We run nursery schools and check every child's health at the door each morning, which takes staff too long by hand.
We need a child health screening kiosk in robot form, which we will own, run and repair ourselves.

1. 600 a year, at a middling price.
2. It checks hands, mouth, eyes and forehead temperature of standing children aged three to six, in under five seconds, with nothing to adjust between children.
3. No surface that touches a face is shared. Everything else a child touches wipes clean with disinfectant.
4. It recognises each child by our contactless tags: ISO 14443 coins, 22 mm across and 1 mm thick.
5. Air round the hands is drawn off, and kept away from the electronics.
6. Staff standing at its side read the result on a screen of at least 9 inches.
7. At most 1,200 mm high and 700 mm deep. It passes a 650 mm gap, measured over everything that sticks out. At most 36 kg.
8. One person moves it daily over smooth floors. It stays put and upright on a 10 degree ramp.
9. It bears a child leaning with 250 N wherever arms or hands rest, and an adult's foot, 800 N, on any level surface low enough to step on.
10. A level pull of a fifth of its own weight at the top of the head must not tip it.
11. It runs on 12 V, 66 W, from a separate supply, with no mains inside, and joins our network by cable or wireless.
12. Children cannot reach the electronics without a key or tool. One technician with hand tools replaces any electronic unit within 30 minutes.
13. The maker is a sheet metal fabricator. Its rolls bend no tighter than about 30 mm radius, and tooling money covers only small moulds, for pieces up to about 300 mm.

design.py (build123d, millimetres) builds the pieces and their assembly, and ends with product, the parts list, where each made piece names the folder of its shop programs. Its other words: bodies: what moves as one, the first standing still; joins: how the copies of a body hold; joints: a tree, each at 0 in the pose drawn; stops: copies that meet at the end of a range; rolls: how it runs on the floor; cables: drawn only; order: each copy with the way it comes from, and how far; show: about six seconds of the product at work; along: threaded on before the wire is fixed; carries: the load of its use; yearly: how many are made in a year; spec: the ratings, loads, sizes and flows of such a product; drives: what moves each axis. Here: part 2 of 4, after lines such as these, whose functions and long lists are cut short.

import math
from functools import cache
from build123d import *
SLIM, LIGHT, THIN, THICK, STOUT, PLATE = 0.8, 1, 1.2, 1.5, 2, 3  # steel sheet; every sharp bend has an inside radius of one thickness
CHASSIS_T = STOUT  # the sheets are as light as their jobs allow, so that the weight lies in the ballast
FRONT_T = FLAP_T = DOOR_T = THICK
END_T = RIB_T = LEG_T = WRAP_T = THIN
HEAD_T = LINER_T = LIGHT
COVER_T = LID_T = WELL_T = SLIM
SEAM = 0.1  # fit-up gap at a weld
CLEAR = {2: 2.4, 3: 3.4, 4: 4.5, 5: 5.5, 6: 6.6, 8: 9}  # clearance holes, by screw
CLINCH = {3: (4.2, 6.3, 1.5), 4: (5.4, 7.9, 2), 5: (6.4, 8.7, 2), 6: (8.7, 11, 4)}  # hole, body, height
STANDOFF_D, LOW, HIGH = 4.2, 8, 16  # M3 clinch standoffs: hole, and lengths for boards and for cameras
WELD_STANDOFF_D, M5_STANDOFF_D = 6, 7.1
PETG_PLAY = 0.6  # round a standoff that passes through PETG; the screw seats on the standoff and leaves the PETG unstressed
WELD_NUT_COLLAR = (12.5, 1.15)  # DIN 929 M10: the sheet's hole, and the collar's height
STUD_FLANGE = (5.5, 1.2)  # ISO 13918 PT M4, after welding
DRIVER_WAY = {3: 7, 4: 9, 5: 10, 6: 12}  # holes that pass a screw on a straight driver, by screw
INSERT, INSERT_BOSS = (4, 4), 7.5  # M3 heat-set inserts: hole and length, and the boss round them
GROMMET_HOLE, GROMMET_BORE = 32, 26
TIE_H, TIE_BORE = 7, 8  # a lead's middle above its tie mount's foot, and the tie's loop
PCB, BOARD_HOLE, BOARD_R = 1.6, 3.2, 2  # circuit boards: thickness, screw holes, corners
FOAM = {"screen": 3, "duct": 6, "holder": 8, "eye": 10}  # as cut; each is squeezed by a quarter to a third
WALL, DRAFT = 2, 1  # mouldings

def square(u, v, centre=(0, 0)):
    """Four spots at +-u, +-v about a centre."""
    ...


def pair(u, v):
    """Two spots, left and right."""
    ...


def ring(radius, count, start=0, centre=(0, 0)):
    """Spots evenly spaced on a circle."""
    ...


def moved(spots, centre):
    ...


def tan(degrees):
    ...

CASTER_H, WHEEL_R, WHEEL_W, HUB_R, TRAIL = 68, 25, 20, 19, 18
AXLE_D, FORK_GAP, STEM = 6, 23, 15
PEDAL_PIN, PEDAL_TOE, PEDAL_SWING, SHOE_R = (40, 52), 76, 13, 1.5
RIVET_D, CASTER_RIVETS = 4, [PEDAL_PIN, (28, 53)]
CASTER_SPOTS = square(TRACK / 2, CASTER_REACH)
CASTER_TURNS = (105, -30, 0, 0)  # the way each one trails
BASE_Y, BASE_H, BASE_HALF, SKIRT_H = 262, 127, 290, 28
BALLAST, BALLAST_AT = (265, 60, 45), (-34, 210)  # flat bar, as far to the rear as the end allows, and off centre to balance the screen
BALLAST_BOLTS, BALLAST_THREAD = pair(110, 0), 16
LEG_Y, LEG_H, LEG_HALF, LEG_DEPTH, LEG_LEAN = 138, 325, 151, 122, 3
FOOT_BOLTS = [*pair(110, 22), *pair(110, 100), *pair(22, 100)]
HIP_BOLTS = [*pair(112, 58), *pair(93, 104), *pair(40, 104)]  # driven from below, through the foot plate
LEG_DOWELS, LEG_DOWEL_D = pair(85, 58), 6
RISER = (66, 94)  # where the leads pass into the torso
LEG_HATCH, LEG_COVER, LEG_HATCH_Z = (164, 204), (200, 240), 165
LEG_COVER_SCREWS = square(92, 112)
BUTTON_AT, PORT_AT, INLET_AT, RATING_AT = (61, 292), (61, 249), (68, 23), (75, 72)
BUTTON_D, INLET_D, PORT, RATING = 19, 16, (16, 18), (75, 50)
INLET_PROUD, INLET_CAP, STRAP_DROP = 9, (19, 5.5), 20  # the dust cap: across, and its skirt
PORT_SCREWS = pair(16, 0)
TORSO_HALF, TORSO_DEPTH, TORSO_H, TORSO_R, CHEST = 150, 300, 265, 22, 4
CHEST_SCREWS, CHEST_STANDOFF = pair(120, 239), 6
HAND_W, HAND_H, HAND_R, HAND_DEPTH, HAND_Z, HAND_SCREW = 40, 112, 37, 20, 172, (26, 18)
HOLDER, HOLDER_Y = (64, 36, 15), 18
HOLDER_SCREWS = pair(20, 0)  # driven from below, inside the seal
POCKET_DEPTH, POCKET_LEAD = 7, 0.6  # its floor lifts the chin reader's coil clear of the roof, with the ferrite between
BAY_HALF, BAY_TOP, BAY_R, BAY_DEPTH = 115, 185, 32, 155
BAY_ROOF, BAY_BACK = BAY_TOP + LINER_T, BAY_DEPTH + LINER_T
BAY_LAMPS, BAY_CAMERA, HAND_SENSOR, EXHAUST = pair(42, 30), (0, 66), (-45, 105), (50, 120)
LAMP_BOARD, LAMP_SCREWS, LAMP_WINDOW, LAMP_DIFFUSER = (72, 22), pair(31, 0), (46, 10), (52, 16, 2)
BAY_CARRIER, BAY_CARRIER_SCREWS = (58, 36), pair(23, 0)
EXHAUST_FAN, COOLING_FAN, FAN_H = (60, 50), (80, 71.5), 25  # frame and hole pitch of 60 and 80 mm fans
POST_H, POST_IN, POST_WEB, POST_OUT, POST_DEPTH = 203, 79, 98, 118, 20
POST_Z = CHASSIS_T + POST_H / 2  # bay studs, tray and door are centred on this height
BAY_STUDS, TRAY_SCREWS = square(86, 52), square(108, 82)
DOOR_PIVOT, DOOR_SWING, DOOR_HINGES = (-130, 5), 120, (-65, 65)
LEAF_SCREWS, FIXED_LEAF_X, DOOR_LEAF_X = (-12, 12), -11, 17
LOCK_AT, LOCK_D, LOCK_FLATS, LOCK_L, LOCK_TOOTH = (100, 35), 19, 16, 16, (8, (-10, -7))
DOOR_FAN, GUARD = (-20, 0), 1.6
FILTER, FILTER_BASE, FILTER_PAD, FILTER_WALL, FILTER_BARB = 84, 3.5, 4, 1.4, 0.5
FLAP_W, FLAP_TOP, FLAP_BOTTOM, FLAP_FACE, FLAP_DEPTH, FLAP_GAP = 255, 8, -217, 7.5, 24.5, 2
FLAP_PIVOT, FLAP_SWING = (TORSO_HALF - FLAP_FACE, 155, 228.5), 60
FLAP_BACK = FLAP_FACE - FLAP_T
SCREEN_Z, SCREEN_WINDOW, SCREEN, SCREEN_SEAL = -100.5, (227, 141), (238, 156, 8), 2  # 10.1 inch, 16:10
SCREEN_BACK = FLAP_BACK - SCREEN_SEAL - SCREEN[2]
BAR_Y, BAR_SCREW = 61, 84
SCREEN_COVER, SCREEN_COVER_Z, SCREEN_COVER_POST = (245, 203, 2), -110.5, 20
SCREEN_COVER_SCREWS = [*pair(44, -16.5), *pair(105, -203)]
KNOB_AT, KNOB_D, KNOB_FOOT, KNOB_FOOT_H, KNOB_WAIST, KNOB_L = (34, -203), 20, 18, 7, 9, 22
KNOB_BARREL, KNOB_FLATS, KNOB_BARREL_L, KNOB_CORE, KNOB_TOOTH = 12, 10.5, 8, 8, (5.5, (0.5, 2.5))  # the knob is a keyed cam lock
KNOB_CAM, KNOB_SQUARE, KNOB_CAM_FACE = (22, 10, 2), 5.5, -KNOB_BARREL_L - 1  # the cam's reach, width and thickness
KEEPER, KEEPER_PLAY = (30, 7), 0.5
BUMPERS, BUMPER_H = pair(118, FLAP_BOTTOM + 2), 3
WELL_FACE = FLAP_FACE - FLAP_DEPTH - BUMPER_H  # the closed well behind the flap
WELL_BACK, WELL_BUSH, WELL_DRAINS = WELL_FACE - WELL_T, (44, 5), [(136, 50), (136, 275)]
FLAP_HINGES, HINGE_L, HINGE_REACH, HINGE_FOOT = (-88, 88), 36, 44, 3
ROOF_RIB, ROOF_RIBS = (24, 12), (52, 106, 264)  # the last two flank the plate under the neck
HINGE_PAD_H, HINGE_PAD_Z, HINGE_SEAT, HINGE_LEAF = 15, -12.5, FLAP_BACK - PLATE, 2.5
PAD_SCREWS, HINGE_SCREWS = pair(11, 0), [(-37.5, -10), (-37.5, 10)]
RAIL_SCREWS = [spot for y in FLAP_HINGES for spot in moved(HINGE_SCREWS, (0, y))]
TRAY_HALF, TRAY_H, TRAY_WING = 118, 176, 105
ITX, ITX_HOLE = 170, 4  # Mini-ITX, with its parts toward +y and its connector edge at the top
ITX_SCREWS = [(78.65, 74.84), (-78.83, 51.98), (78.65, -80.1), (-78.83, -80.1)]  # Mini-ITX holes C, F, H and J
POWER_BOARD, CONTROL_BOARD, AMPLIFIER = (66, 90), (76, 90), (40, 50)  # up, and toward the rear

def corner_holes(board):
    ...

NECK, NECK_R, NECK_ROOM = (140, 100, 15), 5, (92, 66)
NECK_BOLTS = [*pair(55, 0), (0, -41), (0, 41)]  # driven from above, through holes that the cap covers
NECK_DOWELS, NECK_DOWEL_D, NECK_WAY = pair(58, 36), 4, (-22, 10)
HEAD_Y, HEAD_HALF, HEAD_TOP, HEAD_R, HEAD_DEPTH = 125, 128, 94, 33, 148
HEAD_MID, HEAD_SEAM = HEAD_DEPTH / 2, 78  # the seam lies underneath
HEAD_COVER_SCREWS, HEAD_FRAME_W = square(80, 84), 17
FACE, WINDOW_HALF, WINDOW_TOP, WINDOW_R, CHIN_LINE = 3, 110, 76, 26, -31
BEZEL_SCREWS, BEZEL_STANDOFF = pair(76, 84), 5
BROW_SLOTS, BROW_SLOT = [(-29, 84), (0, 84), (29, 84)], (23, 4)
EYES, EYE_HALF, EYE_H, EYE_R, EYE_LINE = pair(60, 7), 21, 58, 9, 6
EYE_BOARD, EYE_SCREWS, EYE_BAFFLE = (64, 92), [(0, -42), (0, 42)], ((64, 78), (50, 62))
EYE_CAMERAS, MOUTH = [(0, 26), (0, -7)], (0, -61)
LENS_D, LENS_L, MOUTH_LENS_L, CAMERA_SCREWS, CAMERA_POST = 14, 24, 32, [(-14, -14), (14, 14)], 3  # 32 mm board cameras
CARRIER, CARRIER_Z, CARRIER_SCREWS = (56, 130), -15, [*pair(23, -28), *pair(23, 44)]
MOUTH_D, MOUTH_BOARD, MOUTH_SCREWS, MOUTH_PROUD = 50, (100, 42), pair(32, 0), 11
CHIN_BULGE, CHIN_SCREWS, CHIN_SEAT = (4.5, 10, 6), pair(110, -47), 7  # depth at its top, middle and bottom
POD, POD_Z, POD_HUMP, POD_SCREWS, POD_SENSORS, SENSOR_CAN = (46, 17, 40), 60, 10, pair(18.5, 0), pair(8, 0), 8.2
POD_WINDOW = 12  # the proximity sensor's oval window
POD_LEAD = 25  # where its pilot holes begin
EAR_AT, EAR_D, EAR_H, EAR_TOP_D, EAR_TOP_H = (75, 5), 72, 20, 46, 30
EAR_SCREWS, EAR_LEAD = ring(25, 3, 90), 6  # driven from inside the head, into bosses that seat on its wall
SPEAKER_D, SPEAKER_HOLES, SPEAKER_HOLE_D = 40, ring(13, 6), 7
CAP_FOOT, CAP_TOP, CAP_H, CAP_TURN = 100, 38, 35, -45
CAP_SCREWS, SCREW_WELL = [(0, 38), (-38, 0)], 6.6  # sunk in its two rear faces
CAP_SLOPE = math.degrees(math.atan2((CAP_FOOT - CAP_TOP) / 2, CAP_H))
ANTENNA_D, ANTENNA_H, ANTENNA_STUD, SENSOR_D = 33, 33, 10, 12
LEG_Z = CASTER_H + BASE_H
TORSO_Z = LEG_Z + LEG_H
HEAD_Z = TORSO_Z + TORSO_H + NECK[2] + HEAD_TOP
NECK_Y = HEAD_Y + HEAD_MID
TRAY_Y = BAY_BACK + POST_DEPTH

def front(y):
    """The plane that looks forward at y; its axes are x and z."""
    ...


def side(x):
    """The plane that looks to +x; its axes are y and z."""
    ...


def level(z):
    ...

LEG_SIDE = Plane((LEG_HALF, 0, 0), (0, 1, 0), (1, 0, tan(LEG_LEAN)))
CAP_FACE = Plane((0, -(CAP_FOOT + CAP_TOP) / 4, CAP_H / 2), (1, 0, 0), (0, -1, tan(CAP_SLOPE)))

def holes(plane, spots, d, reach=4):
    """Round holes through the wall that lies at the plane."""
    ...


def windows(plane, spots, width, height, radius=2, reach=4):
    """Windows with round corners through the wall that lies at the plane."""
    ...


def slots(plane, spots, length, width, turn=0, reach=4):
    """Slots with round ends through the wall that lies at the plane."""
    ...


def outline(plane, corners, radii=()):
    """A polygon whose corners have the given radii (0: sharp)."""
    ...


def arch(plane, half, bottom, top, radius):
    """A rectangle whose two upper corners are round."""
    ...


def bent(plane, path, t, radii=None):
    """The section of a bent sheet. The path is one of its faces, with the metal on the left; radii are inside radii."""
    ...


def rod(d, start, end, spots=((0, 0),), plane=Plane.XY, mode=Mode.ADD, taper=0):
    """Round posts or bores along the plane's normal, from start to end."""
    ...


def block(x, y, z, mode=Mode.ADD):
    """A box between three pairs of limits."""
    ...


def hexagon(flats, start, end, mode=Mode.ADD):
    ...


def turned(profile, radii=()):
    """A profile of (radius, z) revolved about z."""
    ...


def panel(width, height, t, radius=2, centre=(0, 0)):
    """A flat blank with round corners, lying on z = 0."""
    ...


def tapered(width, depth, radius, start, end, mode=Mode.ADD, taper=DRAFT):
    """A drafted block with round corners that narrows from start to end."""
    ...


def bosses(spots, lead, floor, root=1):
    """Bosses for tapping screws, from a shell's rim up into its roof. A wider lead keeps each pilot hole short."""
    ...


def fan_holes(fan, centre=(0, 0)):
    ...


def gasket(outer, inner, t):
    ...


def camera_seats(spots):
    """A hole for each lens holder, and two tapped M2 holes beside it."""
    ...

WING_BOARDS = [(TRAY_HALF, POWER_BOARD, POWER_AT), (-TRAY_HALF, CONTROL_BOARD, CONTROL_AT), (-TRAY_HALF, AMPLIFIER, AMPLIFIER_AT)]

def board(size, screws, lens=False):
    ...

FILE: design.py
# ================================================================ neck and head
def make_neck():
    with BuildPart() as neck:
        panel(*NECK, NECK_R)
        windows(Plane.XY, [(0, 0)], *NECK_ROOM, 10, NECK[2])
        holes(Plane.XY, NECK_BOLTS, CLEAR[5], NECK[2])
        holes(Plane.XY, NECK_DOWELS, NECK_DOWEL_D, NECK[2])
    return neck.part


def neck_plate(depth, middle, bolt_hole):
    """A plate that spreads the pull of the neck's screws. Origin on the neck's axis."""
    panel(NECK[0], depth, PLATE, NECK_R, (0, middle))
    windows(Plane.XY, [(0, 0)], *NECK_ROOM, 10)
    holes(Plane.XY, NECK_BOLTS, bolt_hole)
    holes(Plane.XY, NECK_DOWELS, NECK_DOWEL_D + 0.4)


def make_roof_plate():
    """Holds the neck's nuts under the torso's roof, and reaches from rib to rib."""
    near, far = (y - NECK_Y for y in ROOF_RIBS[1:])
    with BuildPart() as plate:
        neck_plate(far - near - ROOF_RIB[0] - 2 * SEAM, (near + far) / 2, CLINCH[5][0])
    return plate.part


def make_head_plate():
    """Lies on the head's floor, under the heads of the neck's screws."""
    with BuildPart() as plate:
        neck_plate(NECK[1], 0, CLEAR[5])
    return plate.part


def make_head_wrap():
    x, z, middle = HEAD_HALF, HEAD_TOP, (0, HEAD_MID)
    path = [(HEAD_SEAM + SEAM, -z), (x, -z), (x, z), (-x, z), (-x, -z), (HEAD_SEAM - SEAM, -z)]
    with BuildPart() as wrap:
        extrude(bent(front(HEAD_DEPTH), path, HEAD_T, [HEAD_R - HEAD_T] * 4), HEAD_DEPTH)
        holes(level(-z), moved(NECK_BOLTS, middle), CLEAR[5])
        holes(level(z), moved(NECK_BOLTS, middle), DRIVER_WAY[5])
        holes(level(-z), moved(NECK_DOWELS, middle), NECK_DOWEL_D + 0.4)
        holes(level(-z), moved([NECK_WAY], middle), GROMMET_HOLE)
        holes(level(z), [middle], GROMMET_HOLE)
        holes(level(z), [tuple(Vector(spot).rotate(Axis.Z, CAP_TURN) + middle)[:2] for spot in CAP_SCREWS], CLINCH[3][0])
        for wall in (side(-x), side(x)):
            holes(wall, moved(EAR_SCREWS, EAR_AT), CLEAR[3])
            holes(wall, moved(SPEAKER_HOLES, EAR_AT), SPEAKER_HOLE_D)
    return wrap.part


def head_panel(inset, t=THIN):
    """A blank that lies inside the head wrap."""
    panel(2 * (HEAD_HALF - inset), 2 * (HEAD_TOP - inset), t, HEAD_R - inset)


def eye_line():
    """The middle line of one eye: a crown between two flatter arcs."""
    crown = EYE_H / 2 - EYE_R
    left, right = (Vector(0, crown) + Vector(0, EYE_R).rotate(Axis.Z, a) for a in (65, -65))
    top = Edge.make_three_point_arc(left, (0, EYE_H / 2), right)
    return Wire([Edge.make_tangent_arc(left, -top.tangent_at(0), (-EYE_HALF, -EYE_H / 2)), top, Edge.make_tangent_arc(right, top.tangent_at(1), (EYE_HALF, -EYE_H / 2))])


def eye_arches(spots, width):
    band = Face(eye_line().offset_2d(width / 2))
    return Sketch([Pos(spot) * (band if band.normal_at().Z > 0 else -band) for spot in spots])


def make_head_front():
    """Carries the face outside, and lamps and cameras inside."""
    standoffs = [*(s for eye in EYES for s in moved(EYE_SCREWS, eye)), *moved(MOUTH_SCREWS, MOUTH), *CARRIER_SCREWS, *BEZEL_SCREWS]
    with BuildPart() as plate:
        head_panel(HEAD_T + SEAM)
        extrude(eye_arches(EYES, EYE_LINE - 2), THIN, mode=Mode.SUBTRACT)
        holes(Plane.XY, EYE_CAMERAS, LENS_D + 1)
        holes(Plane.XY, [MOUTH], MOUTH_D - 6)
        slots(Plane.XY, BROW_SLOTS, *BROW_SLOT)
        slots(Plane.XY, [(0, POD_Z)], 24, 9)
        holes(Plane.XY, moved(POD_SCREWS, (0, POD_Z)), CLEAR[3])
        holes(Plane.XY, CHIN_SCREWS, CLINCH[3][0])
        holes(Plane.XY, standoffs, STANDOFF_D)
    return plate.part


def make_head_frame():
    with BuildPart() as frame:
        head_panel(HEAD_T + SEAM)
        windows(Plane.XY, [(0, 0)], 2 * (HEAD_HALF - HEAD_FRAME_W), 2 * (HEAD_TOP - HEAD_FRAME_W), HEAD_R - HEAD_FRAME_W)
        holes(Plane.XY, HEAD_COVER_SCREWS, CLINCH[3][0])
    return frame.part


def make_head_cover():
    with BuildPart() as cover:
        head_panel(HEAD_T + 0.6, COVER_T)
        holes(Plane.XY, HEAD_COVER_SCREWS, CLEAR[3])
        slots(Plane.XY, [(x, z) for x in (-55, 0, 55) for z in (-60, -52, -44)], 48, 4)
    return cover.part


def make_head_carrier():
    """Holds the three cameras in line."""
    with BuildPart() as carrier:
        panel(*CARRIER, STOUT, 3, (0, CARRIER_Z))
        camera_seats([*EYE_CAMERAS, MOUTH])
        holes(Plane.XY, CARRIER_SCREWS, CLEAR[3])
    return carrier.part


def make_face_bezel():
    with BuildPart() as bezel:
        extrude(arch(Plane.XY, HEAD_HALF, CHIN_LINE, HEAD_TOP, HEAD_R), FACE)
        extrude(arch(Plane.XY, WINDOW_HALF, CHIN_LINE, WINDOW_TOP, WINDOW_R), FACE, mode=Mode.SUBTRACT)
        slots(Plane.XY, BROW_SLOTS, *BROW_SLOT)
        holes(Plane.XY, BEZEL_SCREWS, STANDOFF_D + PETG_PLAY)
    return bezel.part


def make_face_window():
    """Dark PETG that keeps the lamps' stray light from the lenses."""
    with BuildPart() as window:
        extrude(arch(Plane.XY, WINDOW_HALF - 0.2, CHIN_LINE, WINDOW_TOP - 0.2, WINDOW_R - 0.2), FACE)
        extrude(eye_arches(EYES, EYE_LINE + 0.2), FACE, mode=Mode.SUBTRACT)
        holes(Plane.XY, EYE_CAMERAS, LENS_D + 1)
        slots(Plane.XY, [(0, POD_Z)], 24, 9)
        holes(Plane.XY, moved(POD_SCREWS, (0, POD_Z)), CLEAR[3])
    return window.part


def make_eye_lens():
    with BuildPart() as lens:
        extrude(eye_arches([(0, 0)], EYE_LINE), FACE)
    return lens.part


def make_eye_baffle():
    return gasket(*EYE_BAFFLE, FOAM["eye"])


def chin_body(inset=0):
    """The bulging lower face; the axes are the head's x and z, and z runs forward."""
    top, bottom, x = CHIN_LINE - 0.2 - inset, -HEAD_TOP + inset, HEAD_HALF - inset
    crown = [(CHIN_LINE, CHIN_BULGE[0] - inset), (MOUTH[1], CHIN_BULGE[1] - inset), (-HEAD_TOP, CHIN_BULGE[2] - inset)]
    with BuildPart() as body:
        extrude(outline(Plane.XY, [(-x, bottom), (x, bottom), (x, top), (-x, top)], (HEAD_R - inset, HEAD_R - inset, 3 - inset, 3 - inset)), MOUTH_PROUD, taper=DRAFT)
        with BuildSketch(Plane.YZ):
            with BuildLine():
                ThreePointArc(*crown)
                Polyline(crown[2], (-HEAD_TOP, -1), (CHIN_LINE, -1), crown[0])
            make_face()
        extrude(amount=HEAD_HALF + 1, both=True, mode=Mode.INTERSECT)
    return body.part


def chin_cover_body():
    with BuildPart() as body:
        add(chin_body())
        rod(MOUTH_D + 3.5, 0, MOUTH_PROUD, [MOUTH], taper=DRAFT)
        rod(7, MOUTH_PROUD, CHIN_SEAT, CHIN_SCREWS, mode=Mode.SUBTRACT, taper=DRAFT)
        rod(MOUTH_D + 0.2, MOUTH_PROUD - 2, MOUTH_PROUD, [MOUTH], mode=Mode.SUBTRACT)
    return body.part


def make_chin_cover():
    with BuildPart() as room:
        add(chin_body(WALL))
        rod(MOUTH_D + 0.5, MOUTH_PROUD, 0, [MOUTH], mode=Mode.SUBTRACT, taper=DRAFT)
        rod(8, MOUTH_PROUD, 0, CHIN_SCREWS, mode=Mode.SUBTRACT, taper=DRAFT)
    with BuildPart() as cover:
        add(chin_cover_body())
        add(room.part, mode=Mode.SUBTRACT)
        rod(MOUTH_D - 4, 0, MOUTH_PROUD, [MOUTH], mode=Mode.SUBTRACT, taper=DRAFT)
        rod(3.8, 0, MOUTH_PROUD, CHIN_SCREWS, mode=Mode.SUBTRACT, taper=DRAFT)
    return cover.part


def make_mouth_diffuser():
    with BuildPart() as diffuser:
        rod(MOUTH_D, 0, 2)
        holes(Plane.XY, [(0, 0)], LENS_D + 0.6)
    return diffuser.part


def pod_body(inset=0):
    """A box with a sloping hump over its left half; z runs forward."""
    width, height, length = POD
    sections = []
    with BuildPart() as body:
        tapered(width - 2 * inset, height - 2 * inset, 2.5 - inset, 0, length - inset)
        for z, rise in ((0, POD_HUMP), (8, POD_HUMP - 0.5), (length - 3 - inset, -1)):
            lean = inset + z * tan(DRAFT)
            sections.append(outline(level(z), [(lean, 0), (width / 2 - 2 - lean, 0), (width / 2 - 2 - lean, height / 2 + rise - inset), (lean, height / 2 + rise - inset)]))
        loft(sections, ruled=True)
    return body.part


def make_pod():
    with BuildPart() as pod:
        add(pod_body())
        add(pod_body(WALL), mode=Mode.SUBTRACT)
        bosses(POD_SCREWS, POD_LEAD, POD[2] - WALL)
        slots(level(POD[2]), POD_SENSORS[:1], POD_WINDOW + 0.2, SENSOR_CAN + 0.2, reach=WALL)
        holes(level(POD[2]), POD_SENSORS[1:], SENSOR_CAN + 0.2, WALL)
    return pod.part


def ear_body(inset=0):
    big, small, step, top = EAR_D / 2 - inset, EAR_TOP_D / 2 - inset, EAR_H - inset, EAR_TOP_H - inset
    profile = [(0, 0), (big, 0), (big - step * tan(DRAFT), step), (small, step), (small - (top - step) * tan(DRAFT), top), (0, top)]
    with BuildPart() as body:
        turned(profile, (0, 0, 0.5, 0, 0.5) if inset else (0, 0, 1.5, 0.5, 1.5))
    return body.part


def make_ear():
    """Closed, so that it wipes clean; the loudspeaker sounds into the head, and out through the slots in its back."""
    with BuildPart() as ear:
        add(ear_body())
        add(ear_body(WALL), mode=Mode.SUBTRACT)
        bosses(EAR_SCREWS, EAR_LEAD, EAR_H - WALL)
    return ear.part


def cap_body(inset=0):
    foot = CAP_FOOT - 2 * inset / math.cos(math.radians(CAP_SLOPE))
    with BuildPart() as body:
        with BuildSketch():
            Rectangle(foot, foot)
        extrude(amount=CAP_H - inset, taper=CAP_SLOPE)
        fillet([e for e in body.edges() if e.center().Z > 1], 1 if inset else 2)
    return body.part


def cap_outside():
    with BuildPart() as cap:
        add(cap_body())
        rod(SCREW_WELL + 0.6, CAP_H / 2 + WALL, WALL, CAP_SCREWS, mode=Mode.SUBTRACT, taper=DRAFT)
    return cap.part


def cap_moulding():
    with BuildPart() as room:
        add(cap_body(WALL))
        rod(SCREW_WELL + 4, CAP_H / 2 + WALL, 0, CAP_SCREWS, mode=Mode.SUBTRACT, taper=DRAFT)
    with BuildPart() as cap:
        add(cap_outside())
        add(room.part, mode=Mode.SUBTRACT)
        holes(Plane.XY, CAP_SCREWS, CLEAR[3], WALL)
    return cap.part


def make_cap():
    with BuildPart() as cap:
        add(cap_moulding())
        holes(level(CAP_H), [(0, 0)], ANTENNA_STUD + 0.4, WALL)
        holes(CAP_FACE, [(0, 0)], SENSOR_D + 0.3)
    return cap.part


# ================================================================ bought fasteners
HEADS = {  # diameter, height, edge radius
    "ISO7045": {2: (4, 1.6, 0.9), 3: (5.6, 2.4, 1.3), 4: (8, 3.1, 1.7), 5: (9.5, 3.7, 2)},
    "TAPPING": {2.9: (5.5, 2.4, 1.1)},
    "ISO7380": {4: (7.6, 2.2, 1.8)},
    "ISO4762": {3: (5.5, 3, 0.3), 4: (7, 4, 0.4), 5: (8.5, 5, 0.5), 6: (10, 6, 0.6), 8: (13, 8, 0.8)},
}
KEYS = {("ISO7380", 4): 2.5, ("ISO4762", 3): 2.5, ("ISO4762", 4): 3, ("ISO4762", 5): 4, ("ISO4762", 6): 5, ("ISO4762", 8): 6}


@cache
def make_screw(kind, d, length):
    across, high, edge = HEADS[kind][d]
    tip = (0.3, 0.8 * d) if kind == "TAPPING" else (0.38 * d, 0.12 * d)
    with BuildPart() as screw:
        turned([(0, -length), (tip[0], -length), (d / 2, tip[1] - length), (d / 2, 0), (across / 2, 0), (across / 2, high), (0, high)], (0, 0, 0, 0, 0, edge))
        if (kind, d) in KEYS:
            hexagon(KEYS[kind, d], high / 2, high, Mode.SUBTRACT)
        else:
            for x, y in ((0.45 * d, 0.1 * d), (0.1 * d, 0.45 * d)):
                block((-x, x), (-y, y), (0.4 * high, high), Mode.SUBTRACT)
    return screw.part


@cache
def make_collar_screw(d, length):
    """DIN 967: a cross-recessed pan head on a collar."""
    collar, thick, across, high = {3: (7.5, 0.7, 5.6, 2.35), 5: (11.5, 1.3, 9, 3.55)}[d]
    profile = [(0, -length), (0.38 * d, -length), (d / 2, 0.12 * d - length), (d / 2, 0), (collar / 2, 0), (collar / 2, thick), (across / 2, thick), (across / 2, high), (0, high)]
    with BuildPart() as screw:
        turned(profile, (0, 0, 0, 0, 0, 0, 0, 0.4 * d))
        for x, y in ((0.45 * d, 0.1 * d), (0.1 * d, 0.45 * d)):
            block((-x, x), (-y, y), (0.4 * high, high), Mode.SUBTRACT)
    return screw.part


@cache
def make_sunk_screw(length):
    """ISO 10642 M4."""
    with BuildPart() as screw:
        turned([(0, -length), (1.6, -length), (2, 0.4 - length), (2, -2.48), (4.48, 0), (0, 0)])
        hexagon(2.5, -1.5, 0, Mode.SUBTRACT)
    return screw.part


@cache
def make_weld_nut():
    """DIN 929 M10, as welded; its collar centres it in the sheet."""
    with BuildPart() as nut:
        hexagon(17, 0, 8)
        rod(WELD_NUT_COLLAR[0] - 0.1, -WELD_NUT_COLLAR[1], 0)
        rod(10, -WELD_NUT_COLLAR[1], 8, mode=Mode.SUBTRACT)
    return nut.part


@cache
def make_flange_nut():
    """DIN 6923 M4."""
    with BuildPart() as nut:
        hexagon(7, 0, 4.65)
        rod(10, 0, 0.8)
        rod(4, 0, 4.65, mode=Mode.SUBTRACT)
    return nut.part


@cache
def make_nut(d, flats, height):
    with BuildPart() as nut:
        hexagon(flats, 0, height)
        rod(d, 0, height, mode=Mode.SUBTRACT)
    return nut.part


@cache
def make_clinch_nut(d):
    shank, body, height = CLINCH[d]
    with BuildPart() as nut:
        turned([(d / 2, -0.9), (shank / 2, -0.9), (shank / 2, 0), (body / 2, 0), (body / 2, height), (d / 2, height)])
    return nut.part


@cache
def make_standoff(length, across=STANDOFF_D, d=3):
    with BuildPart() as standoff:
        turned([(d / 2, 0), (across / 2, 0), (across / 2, length), (d / 2, length)])
    return standoff.part


@cache
def make_spring_pin(d, length):
    """As it sits, squeezed to its hole; free it is 0.4 to 0.7 larger."""
    bore, lead = 0.3 * d, d / 10
    with BuildPart() as pin:
        turned([(bore, 0), (d / 2 - lead, 0), (d / 2, 2 * lead), (d / 2, length - 2 * lead), (d / 2 - lead, length), (bore, length)])
        block((0, d), (-0.2, 0.2), (0, length), Mode.SUBTRACT)
    return pin.part


@cache
def make_lock_nut(d, flats, steel, height):
    """A nut with a nylon ring."""
    with BuildPart() as nut:
        hexagon(flats, 0, steel)
        rod(0.94 * flats, steel, height, taper=15)
        rod(d, 0, height, mode=Mode.SUBTRACT)
    return nut.part


@cache
def make_tie_mount():
    """The tie is drawn as a ring at its widest, not pulled tight."""
    with BuildPart() as mount:
        panel(16, 16, 2)
        rod(TIE_BORE + 3, -2.5, 2.5, [(0, TIE_H)], Plane.YZ)
        rod(TIE_BORE, -2.5, 2.5, [(0, TIE_H)], Plane.YZ, Mode.SUBTRACT)
    return mount.part


@cache
def make_stud(d, length):
    with BuildPart() as stud:
        rod(d, 0, length)
        chamfer(stud.edges().sort_by(Axis.Z)[-1], d / 10)
    return stud.part


@cache
def make_insert():
    with BuildPart() as insert:
        turned([(1.5, 0), (INSERT[0] / 2, 0), (INSERT[0] / 2, -INSERT[1]), (1.5, -INSERT[1])])
    return insert.part


@cache
def make_weld_stud():
    with BuildPart() as stud:
        add(make_stud(4, 10))
        rod(STUD_FLANGE[0], 0, STUD_FLANGE[1])
    return stud.part


def make_washer():
    with BuildPart() as washer:
        turned([(2.15, 0), (6, 0), (6, 1), (2.15, 1)])
    return washer.part


@cache
def make_grommet(across, inside, t):
    bore, hole, lip = inside / 2, across / 2, across / 2 + 2.5
    with BuildPart() as grommet:
        turned([(bore, -2), (lip, -2), (lip, 0), (hole, 0), (hole, t), (lip, t), (lip, t + 2), (bore, t + 2)], (1, 1, 0, 0, 0, 0, 1, 1))
    return grommet.part


@cache
def make_bumper():
    with BuildPart() as bumper:
        turned([(0, 0), (5, 0), (4.2, -BUMPER_H), (0, -BUMPER_H)])
    return bumper.part


# ================================================================ bought casters
CROWN = (55.2, 60.8)  # underside and top of the fork's crown


@cache
def make_caster_stem():
    with BuildPart() as stem:
        turned([(0, 52), (13, 52), (13, 55), (6, 55), (6, 61), (18, 61), (18, 65), (5, 65), (5, CASTER_H + STEM - 1), (4, CASTER_H + STEM), (0, CASTER_H + STEM)])
        hexagon(17, 65, CASTER_H)
    return stem.part


@cache
def make_caster_fork():
    half, lip = FORK_GAP / 2, PEDAL_PIN[0] + 8
    cheek = [(-14, CROWN[1]), (-14, 50), (TRAIL, 7), (TRAIL + 12, 44), (lip - 2, 47), (lip, CROWN[1])]
    with BuildPart() as fork:
        rod(40, *CROWN)
        block((0, lip), (-half, half), (58, CROWN[1]))
        for y in (-half, half + 2):
            extrude(outline(front(y), cheek, (0, 3, 7, 6, 3)), 2)
        rod(12.1, *CROWN, mode=Mode.SUBTRACT)
        holes(Plane.XZ, CASTER_RIVETS, RIVET_D, half + 2)
        holes(Plane.XZ, [(TRAIL, WHEEL_R)], AXLE_D, half + 2)
    return fork.part


@cache
def make_caster_pin(d, head, high):
    """The axle or a rivet, with a round head on each cheek."""
    half = FORK_GAP / 2 + 2
    right = [(d / 2, half), (head / 2, half), (head / 2, half + high), (0, half + high)]
    with BuildPart() as pin:
        turned([(r, -z) for r, z in right[::-1]] + right, (0, 0.75 * high, 0, 0, 0, 0, 0.75 * high))
    return pin.part


@cache
def make_caster_hub():
    half, bore = WHEEL_W / 2, AXLE_D / 2 + 0.04
    right = [(bore, half + 1.3), (7, half + 1.3), (7, half), (HUB_R, half)]
    with BuildPart() as hub:
        turned(right + [(r, -z) for r, z in right[::-1]])
    return hub.part


@cache
def make_caster_tyre():
    half = WHEEL_W / 2
    with BuildPart() as tyre:
        turned([(HUB_R, -half), (WHEEL_R, -half), (WHEEL_R, half), (HUB_R, half)], (0, 4, 4))
    return tyre.part


@cache
def make_caster_pedal():
    """A toe lever whose shoe meets the tread when it is trodden down."""
    x, z = PEDAL_PIN
    on_tread = Vector(TRAIL, WHEEL_R) + Vector(WHEEL_R + SHOE_R, 0).rotate(Axis.Z, 20) - Vector(x, z)
    shoe = Vector(x, z) + on_tread.rotate(Axis.Z, PEDAL_SWING)
    lever = [(x, z), (x + 4, 58), (x + 8, 58), (x + 26, 54), (PEDAL_TOE, 50), (PEDAL_TOE - 1, 45), (x + 25, 48), (x + 10, 48), (shoe.X + SHOE_R, shoe.Y), (shoe.X - 1, shoe.Y), (x + 2, z - 4)]
    with BuildPart() as pedal:
        extrude(outline(Plane.XZ, lever), FORK_GAP / 2 - 0.2, both=True)
        rod(9, 0.2 - FORK_GAP / 2, FORK_GAP / 2 - 0.2, [PEDAL_PIN], Plane.XZ)
        rod(2 * SHOE_R, 0.2 - FORK_GAP / 2, FORK_GAP / 2 - 0.2, [(shoe.X, shoe.Y)], Plane.XZ)
        holes(Plane.XZ, [PEDAL_PIN], RIVET_D + 0.08, FORK_GAP)
        extrude(outline(Plane.XY, [(0, -12), (PEDAL_TOE, -12), (PEDAL_TOE, 12), (0, 12)], (0, 7, 7)), CASTER_H, mode=Mode.INTERSECT)
    return pedal.part


# ================================================================ bought hinges and locks
def stop_lug(x, y, z, axis, swing):
    """A lug that is drawn lying on the fixed leaf, then turned back to the shut position."""
    with BuildPart() as lug:
        block(x, y, z)
    add(lug.part.rotate(axis, -swing))


@cache
def make_flap_hinge_foot():
    """A flat tongue that goes through the well's slot up to its heel."""
    half, t = HINGE_L / 2, HINGE_FOOT / 2
    with BuildPart() as foot:
        block((-HINGE_REACH, 0), (-half, half), (-t, t))
        chamfer(foot.faces().sort_by(Axis.X)[0].edges(), 0.6)
        block((WELL_FACE, WELL_FACE + 2), (-10, 10), (-t - 3, 0))
        rod(10, -half, half, plane=Plane.XZ)
        rod(11, -10, 10, plane=Plane.XZ, mode=Mode.SUBTRACT)
        rod(5, -half, half, plane=Plane.XZ)
        holes(Plane.XY, HINGE_SCREWS, CLEAR[4])
    return foot.part


@cache
def make_flap_hinge_leaf():
    half = HINGE_L / 2
    with BuildPart() as leaf:
        block((HINGE_SEAT - HINGE_LEAF, HINGE_SEAT), (-half, half), (HINGE_PAD_Z - 5, -5.5))
        block((HINGE_SEAT - HINGE_LEAF, HINGE_SEAT), (-9.9, 9.9), (-6, 0))
        rod(10, -9.9, 9.9, plane=Plane.XZ)
        stop_lug((-9, 0), (-6, 6), (1.5, 4), Axis((0, 0, 0), (0, -1, 0)), FLAP_SWING)
        holes(Plane.XZ, [(0, 0)], 5.04, half)
        holes(side(HINGE_SEAT), moved(PAD_SCREWS, (0, HINGE_PAD_Z)), CLEAR[3])
    return leaf.part


@cache
def make_door_hinge_foot():
    half, y = HINGE_L / 2, -DOOR_PIVOT[1]
    with BuildPart() as foot:
        block((-17, 0), (y, y + 2), (-half, half))
        block((-2, 0), (y, 0), (-half, half))
        rod(6, -half, half)
        block((-3.5, 4), (y, 4), (-8, 8), Mode.SUBTRACT)
        rod(3, -half, half)
        holes(front(y), [(FIXED_LEAF_X, z) for z in LEAF_SCREWS], CLEAR[3])
    return foot.part


@cache
def make_door_hinge_leaf():
    half, y = HINGE_L / 2, DOOR_T - DOOR_PIVOT[1]
    with BuildPart() as leaf:
        block((4, DOOR_LEAF_X + 6), (y, y + 2), (-half, half))
        block((0, 5), (y, y + 2), (-7.9, 7.9))
        rod(6, -7.9, 7.9)
        stop_lug((-7, 0), (2 - DOOR_PIVOT[1], 0), (-6, 6), Axis.Z, DOOR_SWING)
        holes(Plane.XY, [(0, 0)], 3.06, half)
        holes(front(y), [(DOOR_LEAF_X, z) for z in LEAF_SCREWS], CLEAR[3])
    return leaf.part


def lock_tooth(turn, reach, z):
    """The tooth that limits a core's turn."""
    with BuildPart() as tooth:
        block((0, reach), (-1.5, 1.5), z)
    return tooth.part.rotate(Axis.Z, turn)


def tooth_way(reach, z):
    """The tooth's quarter turn of room in its barrel."""
    low, high = z[0] - 0.1, z[1] + 0.1
    revolve(outline(Plane.XZ.rotated((0, 0, -135)), [(0, low), (reach + 0.4, low), (reach + 0.4, high), (0, high)]), Axis.Z, 90, mode=Mode.SUBTRACT)
    add([lock_tooth(turn, reach, z) for turn in (-45, -135)], mode=Mode.SUBTRACT)


def make_lock_barrel():
    with BuildPart() as barrel:
        rod(LOCK_D, -LOCK_L, 0)
        block((-LOCK_FLATS / 2, LOCK_FLATS / 2), (-LOCK_D, LOCK_D), (-LOCK_L, 0), Mode.INTERSECT)
        rod(23, 0, 3, taper=25)
        rod(13.08, -LOCK_L, 3, mode=Mode.SUBTRACT)
        tooth_way(*LOCK_TOOTH)
    return barrel.part

def make_lock_core():
    with BuildPart() as core:
        rod(13, -LOCK_L - 1, 3)
        add(lock_tooth(-45, *LOCK_TOOTH))
        block((-4, 4), (-4, 4), (-LOCK_L - 2.9, -LOCK_L - 1))
        block((-1, 1), (-4, 4), (-4, 3), Mode.SUBTRACT)
        rod(4, -LOCK_L - 3, -LOCK_L + 7, mode=Mode.SUBTRACT)
    return core.part


def make_lock_cam():
    behind = -DOOR_T - CHASSIS_T - 0.8  # door, back wall, and play for their coats
    with BuildPart() as cam:
        extrude(bent(Plane.XZ, [(-8, -LOCK_L - 3), (16.5, -LOCK_L - 3), (16.5, behind - 2), (30, behind - 2)], 2), 7, both=True)
        block((-4.05, 4.05), (-4.05, 4.05), (-LOCK_L - 4, -LOCK_L), Mode.SUBTRACT)
    return cam.part


def make_knob_barrel():
    """The fixed part of the flap's lock; its domed flange is the knob's foot."""
    with BuildPart() as barrel:
        rod(KNOB_BARREL, -KNOB_BARREL_L, 0)
        block((-KNOB_FLATS / 2, KNOB_FLATS / 2), (-KNOB_BARREL, KNOB_BARREL), (-KNOB_BARREL_L, 0), Mode.INTERSECT)
        turned([(0, 0), (KNOB_FOOT / 2, 0), (KNOB_FOOT / 2, 4), (KNOB_WAIST / 2, KNOB_FOOT_H), (0, KNOB_FOOT_H)], (0, 0, 5))
        rod(KNOB_CORE + 0.08, -KNOB_BARREL_L, KNOB_FOOT_H, mode=Mode.SUBTRACT)
        tooth_way(*KNOB_TOOTH)
    return barrel.part


def make_knob():
    """The lock's core; it turns only with the key in."""
    core, waist, head, square = KNOB_CORE / 2, KNOB_WAIST / 2, KNOB_D / 2, (-KNOB_SQUARE / 2, KNOB_SQUARE / 2)
    shoulder, end = KNOB_FOOT_H + 0.1, KNOB_CAM_FACE - KNOB_CAM[2] + 0.1
    profile = [(0, KNOB_CAM_FACE), (core, KNOB_CAM_FACE), (core, shoulder), (waist, shoulder), (waist, 13), (head, 17), (head, KNOB_L), (0, KNOB_L)]
    with BuildPart() as knob:
        turned(profile, (0, 0, 0, 0, 2, 2, 2))
        add(lock_tooth(-45, *KNOB_TOOTH))
        block(square, square, (end, KNOB_CAM_FACE))
        block((-0.6, 0.6), (-2.5, 2.5), (KNOB_L - 7, KNOB_L), Mode.SUBTRACT)
        rod(3, end, end + 8, mode=Mode.SUBTRACT)
    return knob.part


def make_knob_cam():
    reach, width, t = KNOB_CAM
    with BuildPart() as cam:
        with BuildSketch(level(KNOB_CAM_FACE - t)):
            SlotCenterPoint((0, (width / 2 - reach) / 2), (0, 0), width)
            Circle(KNOB_BARREL / 2)
            Rectangle(KNOB_SQUARE + 0.1, KNOB_SQUARE + 0.1, mode=Mode.SUBTRACT)
        extrude(amount=t)
    return cam.part


# ================================================================ bought electrics
BUTTON_L, INLET_L, PORT_L, SENSOR_L, CAN_L, SPEAKER_L, CAMERA_BACK = 30, 16, 26, 9, 12, 18, 5
READER, SIDE_READER, BEEPER = (30, 18, 5), (72, 72, 5), (18, 9)
DRIVER = (100, 60, 9)
HEADER_H = 8
PC_JACKS = {  # on the computer's connector edge: x, and the jack's width, height and depth; the mouth's width and height
    "camera pair": (-64, (14.5, 15.5, 17), (12.5, 5)), "second pair": (-44, (14.5, 15.5, 17), (12.5, 5)),  # USB A, two high
    "screen": (-22, (15, 6.5, 11), (14, 4.5)), "network": (0, (16, 13.5, 21), (11.7, 8)),  # HDMI A, RJ45
    "spare screen": (26, (18, 6.5, 14), (16.2, 4.8)), "audio": (50, (9, 9, 14), (3.6, 3.6)), "microphone": (63, (9, 9, 14), (3.6, 3.6)),
}
USB_TIERS = (4, 12)  # the mouths' heights above the board
PC_HEADERS = {  # on the computer's face: x and z, and the header's length and width
    "side reader": ((-75, 36), (13, 6)), "chin reader": ((-54, 60), (13, 6)), "bay camera": ((-33, 60), (13, 6)),  # USB
    "serial": ((-64, 4), (20, 9)), "panel": ((-64, -12), (13, 6)),  # RS-232, and the power switch's pins
    "sound": ((60, 59), (13, 6)),  # the keyed front-panel audio header; the three jacks under the duct stay unused
    "antenna": ((0, 59), (4, 4)), "supply": ((66, -19), (10, 10)),
}
PLUG_L = 32  # a plug on the connector edge, to where its lead may bend


@cache
def make_fan_frame(size, pitch):
    with BuildPart() as frame:
        panel(size, size, FAN_H, 4)
        rod(size - 3, 0, FAN_H, mode=Mode.SUBTRACT)
        holes(Plane.XY, square(pitch / 2, pitch / 2), 4.3, FAN_H)
        rod(0.42 * size, FAN_H - 2.5, FAN_H)
        for x, y in ((size / 2, 1.5), (1.5, size / 2)):
            block((-x, x), (-y, y), (FAN_H - 2.5, FAN_H))
        rod(0.3 * size, 5, FAN_H)
    return frame.part


@cache
def make_fan_impeller(size):
    with BuildPart() as blade:
        with Locations(Location((0.34 * size, 0, 11.5), (50, 0, 0))):
            Box(0.3 * size, 20, 1)
    with BuildPart() as impeller:
        rod(0.42 * size, 2, FAN_H - 2.7)
        with PolarLocations(0, 7):
            add(blade.part)
        rod(size - 5, 0, FAN_H, mode=Mode.INTERSECT)
        rod(0.3 * size + 0.1, 4.8, FAN_H, mode=Mode.SUBTRACT)
    return impeller.part


def filter_ribs(size, start, end):
    """A round opening, crossed by two ribs."""
    rod(size, start, end, mode=Mode.SUBTRACT)
    for x, y in ((size / 2 + 1, 1), (1, size / 2 + 1)):
        block((-x, x), (-y, y), (start, end))


def make_fan_filter():
    """The filter's base, which the fan's screws hold on the door's outer face; the retainer catches under its rim."""
    with BuildPart() as frame:
        panel(FILTER, FILTER, FILTER_BASE, 3)
        for y in (-FILTER / 2, FILTER / 2):
            block((-15, 15), (y - 1, y + 1), (0, 1.5), Mode.SUBTRACT)
        filter_ribs(COOLING_FAN[0] - 5, 0, FILTER_BASE)
        with Locations(level(FILTER_BASE)), Locations(*fan_holes(COOLING_FAN)):
            CounterSinkHole(CLEAR[4] / 2, 4.48, counter_sink_angle=90)
    return frame.part


def make_filter_pad():
    with BuildPart() as pad:
        panel(FILTER, FILTER, FILTER_PAD, 3)
    return pad.part


def make_filter_retainer():
    """Snaps over the base by two barbs with a slope each way, and is pulled off by hand."""
    room, top = FILTER + 0.2, FILTER_BASE + FILTER_PAD
    barb = [(room / 2, 0), (FILTER / 2 - FILTER_BARB, 0.9), (room / 2, 1.5)]
    with BuildPart() as retainer:
        panel(room + 2 * FILTER_WALL, room + 2 * FILTER_WALL, top + FILTER_WALL, 3 + FILTER_WALL)
        windows(Plane.XY, [(0, 0)], room, room, 3, top)
        filter_ribs(COOLING_FAN[0] - 5, top, top + FILTER_WALL)
        for j in (-1, 1):
            extrude(outline(Plane.YZ, [(j * y, z) for y, z in barb]), 8, both=True)
    return retainer.part


def make_fan_guard():
    with BuildPart() as guard:
        with BuildSketch():
            for r in range(38, 5, -6):
                Circle(r + GUARD / 2)
                Circle(r - GUARD / 2, mode=Mode.SUBTRACT)
            for turn in (45, -45):
                Rectangle(COOLING_FAN[1] * math.sqrt(2), GUARD, rotation=turn)
            with Locations(*fan_holes(COOLING_FAN)):
                Circle(4)
                Circle(CLEAR[4] / 2, mode=Mode.SUBTRACT)
        extrude(amount=GUARD)
    return guard.part


def make_button():
    with BuildPart() as button:
        turned([(0, -BUTTON_L), (7, -BUTTON_L), (7, -22), (BUTTON_D / 2, -22), (BUTTON_D / 2, 0), (11, 0), (10.5, 2), (8, 2), (8, 1.2), (7, 1.2), (7, 2), (0, 2)])
    return button.part


def make_inlet():
    with BuildPart() as inlet:
        turned([(0, -INLET_L), (INLET_D / 2, -INLET_L), (INLET_D / 2, 0), (10, 0), (10, 2), (INLET_D / 2, 2), (INLET_D / 2, INLET_PROUD), (6, INLET_PROUD), (6, -2), (0, -2)])
        rod(1.5, -2, 6, ring(3.2, 4, 45))
    return inlet.part


def make_inlet_cap():
    """Screws onto the inlet while the kiosk is unplugged; origin on the inlet's mouth."""
    r, skirt = INLET_CAP[0] / 2, -INLET_CAP[1]
    with BuildPart() as cap:
        turned([(0, 0), (INLET_D / 2, 0), (INLET_D / 2, skirt), (r, skirt), (r, 2), (1.5, 2), (1.5, 3), (3, 3), (3, 4), (0, 4)], (0, 0, 0, 0, 1))
    return cap.part


def make_cap_strap():
    """Hangs in a loop from the inlet's collar to the cap's rivet; origin on the leg."""
    crown = INLET_PROUD + 2
    with BuildPart() as strap:
        extrude(bent(Plane.YZ, [(0, crown + 1), (-STRAP_DROP, crown + 1), (-STRAP_DROP, 2), (0, 2)], 1, [3.5, 3.5]), 2, both=True)
        rod(20, 2, 3)
        rod(8, crown, crown + 1)
        rod(INLET_D, 2, 3, mode=Mode.SUBTRACT)
        rod(3, crown, crown + 1, mode=Mode.SUBTRACT)
    return strap.part


def make_port():
    with BuildPart() as port:
        block((-21, 21), (-10, 10), (-8, 0))
        block((-10, 10), (-10, 10), (-PORT_L, 0))
        block((-PORT[0] / 2 + 0.5, PORT[0] / 2 - 0.5), (-PORT[1] / 2 + 0.5, PORT[1] / 2 - 0.5), (0, LEG_T))
        block((-6, 6), (-3, 5), (-14, LEG_T), Mode.SUBTRACT)
        block((-3, 3), (-6, 0), (-14, LEG_T), Mode.SUBTRACT)
        holes(Plane.XY, PORT_SCREWS, 3, 8)
    return port.part


@cache
def make_optical_sensor():
    with BuildPart() as sensor:
        turned([(0, -SENSOR_L), (SENSOR_D / 2, -SENSOR_L), (SENSOR_D / 2, 0), (8, 0), (7.5, 1.5), (4, 1.5), (4, 0.5), (0, 1.5)])
    return sensor.part


def make_proximity_sensor():
    """Sender and receiver behind one oval window."""
    with BuildPart() as sensor:
        block((-POD_WINDOW / 2 - 0.5, POD_WINDOW / 2 + 0.5), (-5, 5), (-CAN_L, 0))
        with BuildSketch():
            SlotOverall(POD_WINDOW, SENSOR_CAN)
        extrude(amount=WALL - 0.5)
    return sensor.part


def make_thermopile():
    """A TO-39 can on a small module; the can stands open in the pod's wall."""
    with BuildPart() as sensor:
        block((-5, 5), (-5, 5), (-CAN_L, 0))
        rod(SENSOR_CAN, 0, WALL - 0.5)
        rod(4, WALL - 1, WALL, mode=Mode.SUBTRACT)
    return sensor.part


@cache
def make_camera(lens):
    """Origin on the carrier, z the way it looks."""
    face, tip = -CAMERA_POST, lens - CAMERA_POST
    with BuildPart() as camera:
        block((-16, 16), (-16, 16), (face - PCB, face))
        block((-5, 5), (-3, 3), (face - PCB - CAMERA_BACK, face))
        rod(4, face, 0, CAMERA_SCREWS)
        turned([(0, face), (8.5, face), (8.5, 7), (6, 7), (6, tip - 5), (LENS_D / 2, tip - 5), (LENS_D / 2, tip), (5, tip), (3, tip - 1.5), (0, tip - 0.7)])
        holes(Plane.XY, CAMERA_SCREWS, 2.2, 6)
    return camera.part


@cache
def make_speaker():
    with BuildPart() as speaker:
        turned([(0, 3), (5, 5), (17, 1), (17, 0), (SPEAKER_D / 2, 0), (SPEAKER_D / 2, 3), (11, 10), (11, SPEAKER_L), (0, SPEAKER_L)])
    return speaker.part


def make_antenna():
    with BuildPart() as antenna:
        turned([(0, -12), (ANTENNA_STUD / 2, -12), (ANTENNA_STUD / 2, 0), (ANTENNA_D / 2, 0), (ANTENNA_D / 2, 2), (5.5, ANTENNA_H), (0, ANTENNA_H)], (0, 0, 0, 0, 0, 6))
    return antenna.part


def make_module(size):
    with BuildPart() as module:
        panel(*size)
    return module.part


def make_disc(d, height):
    with BuildPart() as disc:
        rod(d, 0, height)
    return disc.part


def make_amplifier():
    with BuildPart() as amplifier:
        add(board(AMPLIFIER, corner_holes(AMPLIFIER)))
        block((-7, 7), (-7, 7), (PCB, 9))
        for u, v in AMPLIFIER_PLUGS.values():
            block((u - 3, u + 3), (v - 4, v + 4), (PCB, PCB + HEADER_H))
    return amplifier.part


def make_computer():
    """A Mini-ITX board; y runs away from the tray."""
    edge = ITX / 2
    with BuildPart() as computer:
        block((-edge, edge), (0, PCB), (-edge, edge))
        holes(Plane.XZ, ITX_SCREWS, ITX_HOLE)
        block((-40, 40), (PCB, 8), (-45, 35))
        for x in range(-39, 40, 6):
            block((x - 0.8, x + 0.8), (8, 34), (-45, 35))
        block((-35, 35), (PCB, 9), (40, 54))
        block((-45, 35), (PCB, 5), (-76, -54))
        for name, (x, (width, height, depth), mouth) in PC_JACKS.items():
            block((x - width / 2, x + width / 2), (PCB, PCB + height), (edge - depth, edge))
            tiers = USB_TIERS if "pair" in name else [height / 2]
            windows(level(edge), [(x, PCB + y) for y in tiers], *mouth, 0.5, 9)
        for (x, z), (length, width) in PC_HEADERS.values():
            block((x - length / 2, x + length / 2), (PCB, PCB + HEADER_H), (z - width / 2, z + width / 2))
    return computer.part


# ---------------------------------------------------------------- plugs on the boards, in each board's own x and y
AMPLIFIER_PLUGS = {"left": (14, 7), "right": (14, -7), "supply": (-14, -7), "audio": (-14, 7)}
POWER_PLUGS = {"inlet": (-20, 4), "computer": (22, -22), "amplifier": (22, -4), "control": (22, 10), "screen": (22, 24)}
CONTROL_PLUGS = {
    "left lamp": (30, 29), "right lamp": (30, 18), "exhaust": (30, 7), "beeper": (30, -5), "hand sensor": (30, -18),
    "mouth lamp": (19, 29), "left eye": (19, 18), "right eye": (19, 7), "thermopile": (19, -5), "proximity": (19, -18), "light sensor": (19, -30),
    "host": (-30, 28), "button": (-30, 10), "supply": (-30, -8), "cooling": (-30, -26),
}
EYE_PLUG, MOUTH_PLUG, LAMP_PLUG = (0, -22), (42, 0), (0, -6)  # on the side away from the LEDs


# ================================================================ where everything sits
def on(frame, plane, spots=((0, 0),)):
    """Places on a plane of a link, with z along its normal."""
    return [frame * plane.location * Pos(spot) for spot in spots]


def under(frame, plane, spots=((0, 0),)):
    """The same, with z against the normal."""
    return [place * Rot(180, 0, 0) for place in on(frame, plane, spots)]


def each(frames, plane, spots=((0, 0),), how=on):
    return [place for frame in frames for place in how(frame, plane, spots)]


BASE, LEGS, TORSO, HEAD = Pos(0, BASE_Y, CASTER_H), Pos(0, LEG_Y, LEG_Z), Pos(0, 0, TORSO_Z), Pos(0, HEAD_Y, HEAD_Z)
FLAP, TRAY, DOORFACE = TORSO * Pos(FLAP_PIVOT), TORSO * Pos(0, TRAY_Y, POST_Z), TORSO * Pos(0, TORSO_DEPTH, POST_Z)
CASTERS = [Pos(x, BASE_Y + y) * Rot(0, 0, turn) for (x, y), turn in zip(CASTER_SPOTS, CASTER_TURNS)]
WHEELS = each(CASTERS, Plane.XZ, [(TRAIL, WHEEL_R)])
FLANK = LEGS * LEG_SIDE.location
LEG_BACK = LEGS * Pos(0, LEG_DEPTH, LEG_HATCH_Z)
POSTS = [TORSO * Pos(0, BAY_BACK, POST_Z) * Rot(0, turn, 0) for turn in (0, 180)]
HANDS = [TORSO * Pos(TORSO_HALF, CHEST + HAND_DEPTH, HAND_Z) * Rot(90, 0, 0), TORSO * Pos(-TORSO_HALF, CHEST, HAND_Z) * Rot(90, 180, 0)]
HAND_SCREWS = pair(TORSO_HALF + HAND_SCREW[0], HAND_Z + HAND_SCREW[1])[::-1]
FLAP_KNUCKLES = [FLAP * Pos(0, y, 0) for y in FLAP_HINGES]
DOOR_KNUCKLES = [DOORFACE * Pos(*DOOR_PIVOT, z) for z in DOOR_HINGES]
SCREEN_FRAME = FLAP * Plane((SCREEN_BACK, 0, SCREEN_Z), (0, -1, 0), (-1, 0, 0)).location  # z into the torso
HINGE_PADS = [place * Rot(0, 0, turn) for place, turn in zip(each(FLAP_KNUCKLES, side(HINGE_SEAT), [(0, HINGE_PAD_Z)]), (180, 0))]
LOCK = under(DOORFACE, front(DOOR_T), [LOCK_AT])[0]
KNOB = on(FLAP, side(FLAP_FACE), [KNOB_AT])[0]
KNOB_OPEN = KNOB * Rot(0, 0, -90)  # core and cam stand as the flap is hung, unlocked
KEEPER_FOOT = TORSO * Pos(TORSO_HALF + KNOB_CAM_FACE + KEEPER_PLAY, FLAP_PIVOT[1] + KNOB_AT[0], CHASSIS_T)
COOLER = on(DOORFACE, front(0), [DOOR_FAN])[0]
FILTER_SEAT = under(DOORFACE, front(DOOR_T), [DOOR_FAN])[0]
BLOWER = TORSO * Pos(*EXHAUST, BAY_ROOF)
DUCT = BLOWER * Pos(0, 0, FAN_H)
LAMPS = under(TORSO, level(BAY_TOP + HIGH + PCB), BAY_LAMPS)
BAY_EYE = TORSO * Pos(*BAY_CAMERA, BAY_TOP + HIGH)
POWER, CONTROL, AMP = (TRAY * Plane((math.copysign(TRAY_HALF - LOW, x), at[1], at[0]), (0, 0, 1), (-x, 0, 0)).location for x, _, at in WING_BOARDS)
WINGS = [(POWER, POWER_BOARD), (CONTROL, CONTROL_BOARD), (AMP, AMPLIFIER)]
NECK_FOOT = TORSO * Pos(0, NECK_Y, TORSO_H)
CHIN_REST = TORSO * Pos(0, HOLDER_Y, TORSO_H)
POCKET_FLOOR = HOLDER[2] - POCKET_DEPTH
EYE_BOARDS, MOUTH_LAMP = on(HEAD, front(LOW + PCB), EYES), on(HEAD, front(LOW + PCB), [MOUTH])[0]
CAMERAS = [*on(HEAD, front(HIGH + STOUT), EYE_CAMERAS), BAY_EYE * Pos(0, 0, STOUT) * Rot(180, 0, 90)]
MOUTH_CAMERA = on(HEAD, front(HIGH + STOUT), [MOUTH])[0]
POD_FOOT = on(HEAD, front(-FACE), [(0, POD_Z)])[0]
EARS = [HEAD * Plane((i * HEAD_HALF, *EAR_AT), (0, i, 0), (i, 0, 0)).location for i in (1, -1)]
CAP = HEAD * Pos(0, HEAD_MID, HEAD_TOP) * Rot(0, 0, CAP_TURN)
SENSORS = [CAP * CAP_FACE.location, *under(TORSO, level(BAY_TOP), [HAND_SENSOR])]
GROMMETS = [TORSO * Pos(RISER[0], LEG_Y + RISER[1]), NECK_FOOT * Pos(*NECK_WAY, -WRAP_T), NECK_FOOT * Pos(*NECK_WAY, NECK[2]), HEAD * Pos(0, HEAD_MID, HEAD_TOP - HEAD_T)]
LEG_TIES = [(104, 105), (104, 175)]  # x and z on the legs' back wall
WELL_TIE, FLAP_TIE, FLOOR_TIE, DOOR_TIE = (50, -55), (-5, -8), (-100, 270), (-100, 62)
TIES = [
    *(place * Rot(0, 0, 90) for place in on(LEGS, front(LEG_DEPTH - LEG_T), LEG_TIES)),
    under(FLAP, side(WELL_BACK), [WELL_TIE])[0] * Rot(0, 0, 90),
    TORSO * Pos(*FLOOR_TIE, CHASSIS_T) * Rot(0, 0, 90),
    *under(FLAP, side(FLAP_BACK), [FLAP_TIE]),
    on(DOORFACE, front(0), [DOOR_TIE])[0] * Rot(0, 0, 90),
]
LAMP_POSTS = [s for lamp in BAY_LAMPS for s in moved(LAMP_SCREWS, lamp)]
FACE_POSTS = [*(s for eye in EYES for s in moved(EYE_SCREWS, eye)), *moved(MOUTH_SCREWS, MOUTH)]
FIXED_LEAF, DOOR_LEAF = ([(x, z) for z in LEAF_SCREWS] for x in (FIXED_LEAF_X, DOOR_LEAF_X))
BAR_SCREWS = square(BAR_Y, BAR_SCREW)


def screws(kind, d, length, places):
    return f"{kind} {'' if kind == 'TAPPING' else 'M'}{d}x{length}", make_screw(kind, d, length), places


def clinch_nuts(d, places):
    return f"CLINCH M{d}", make_clinch_nut(d), places


def spring_pins(d, length, places):
    return f"slotted spring pin ISO 8752 {d}x{length}", make_spring_pin(d, length), places


def lock_nuts(d, places):
    return f"ISO10511 M{d}", make_lock_nut(d, *{3: (5.5, 2.4, 4), 4: (7, 3.2, 5)}[d]), places


def standoffs(length, places, d=3):
    return f"STANDOFF M{d}x{length}", make_standoff(length, {3: STANDOFF_D, 5: M5_STANDOFF_D}[d], d), places


def collar_screws(d, length, places):
    return f"pan head screw with collar DIN 967 M{d}x{length}", make_collar_screw(d, length), places


# Caster stems, button, inlet and the screws of ballast, legs, hinges, both cams and exhaust fan are set with threadlocker.
FASTENERS = {  # name: what is bought, its shape, its places
    "Ballast screw": screws("ISO4762", 8, 16, under(BASE, Plane.XY, moved(BALLAST_BOLTS, BALLAST_AT))),
    "Foot nut": clinch_nuts(6, on(LEGS, level(PLATE), FOOT_BOLTS)),
    "Foot screw": screws("ISO4762", 6, 16, under(LEGS, level(-THICK - PLATE), FOOT_BOLTS)),
    "Hip nut": clinch_nuts(6, on(LEGS, level(LEG_H + CHASSIS_T), HIP_BOLTS)),
    "Hip screw": screws("ISO4762", 6, 10, under(LEGS, level(LEG_H - PLATE), HIP_BOLTS)),
    "Foot dowel": spring_pins(LEG_DOWEL_D, 10, on(LEGS, level(-4), LEG_DOWELS)),
    "Hip dowel": spring_pins(LEG_DOWEL_D, 10, on(LEGS, level(LEG_H - 6), LEG_DOWELS)),
    "Leg cover nut": clinch_nuts(4, on(LEG_BACK, front(-LEG_T), LEG_COVER_SCREWS)),
    "Leg cover screw": screws("ISO7380", 4, 8, under(LEG_BACK, front(COVER_T), LEG_COVER_SCREWS)),
    "Port screw": screws("ISO7045", 3, 8, on(LEGS, LEG_SIDE, moved(PORT_SCREWS, PORT_AT))),
    "Chest standoff": standoffs(CHEST_STANDOFF, on(TORSO, front(CHEST + FRONT_T), CHEST_SCREWS), 5),
    "Chest screw": collar_screws(5, 8, on(TORSO, front(CHEST + FRONT_T - CHEST_STANDOFF), CHEST_SCREWS)),
    "Hand standoff": standoffs(CHEST_STANDOFF, on(TORSO, front(CHEST + THICK), HAND_SCREWS)),
    "Hand screw": collar_screws(3, 6, on(TORSO, front(CHEST + THICK - CHEST_STANDOFF), HAND_SCREWS)),
    "Holder insert": (f"INSERT M3x{INSERT[1]}", make_insert(), under(CHIN_REST, Plane.XY, HOLDER_SCREWS)),
    "Holder screw": screws("ISO7045", 3, 6, under(CHIN_REST, level(-WRAP_T), HOLDER_SCREWS)),
    "Tray nut": clinch_nuts(4, each(POSTS, front(POST_DEPTH - THICK), TRAY_SCREWS[1::2])),
    "Tray screw": screws("ISO7045", 4, 8, under(TRAY, front(LINER_T), TRAY_SCREWS)),
    "Bay nut": ("serrated flange nut DIN 6923 M4", make_flange_nut(), each(POSTS, front(THICK), BAY_STUDS[1::2], under)),
    "Bay standoff": standoffs(HIGH, on(TORSO, level(BAY_TOP), LAMP_POSTS + moved(BAY_CARRIER_SCREWS, BAY_CAMERA))),
    "Bay screw": screws("ISO4762", 3, 6, [*on(TORSO, level(BAY_TOP + HIGH + PCB), LAMP_POSTS), *on(BAY_EYE, level(STOUT), BAY_CARRIER_SCREWS)]),
    "Duct nut": clinch_nuts(4, on(DUCT, level(LINER_T), fan_holes(EXHAUST_FAN))),
    "Exhaust screw": screws("ISO7380", 4, 30, under(BLOWER, level(-LINER_T), fan_holes(EXHAUST_FAN))),
    "Leaf screw": screws("ISO4762", 3, 5, each(HINGE_PADS, level(-HINGE_LEAF), PAD_SCREWS, under)),
    "Rail nut": clinch_nuts(4, on(FLAP, level(HINGE_FOOT / 2 + PLATE), RAIL_SCREWS)),
    "Hinge screw": screws("ISO4762", 4, 10, under(FLAP, level(-HINGE_FOOT / 2), RAIL_SCREWS)),
    "Screen cover screw": screws("ISO7045", 3, 8, under(FLAP, side(FLAP_BACK - SCREEN_COVER_POST - SCREEN_COVER[2]), SCREEN_COVER_SCREWS)),
    "Bar screw": screws("ISO7045", 3, 6, on(SCREEN_FRAME, level(THIN), BAR_SCREWS)),
    "Knob screw": collar_screws(3, 6, under(KNOB, level(KNOB_CAM_FACE - KNOB_CAM[2]))),
    "Jamb nut": clinch_nuts(3, each(DOOR_KNUCKLES, front(-DOOR_PIVOT[1] - CHASSIS_T - STOUT), FIXED_LEAF)),
    "Jamb screw": screws("ISO7045", 3, 8, each(DOOR_KNUCKLES, front(2 - DOOR_PIVOT[1]), FIXED_LEAF, under)),
    "Door nut": clinch_nuts(3, each(DOOR_KNUCKLES, front(-DOOR_PIVOT[1]), DOOR_LEAF)),
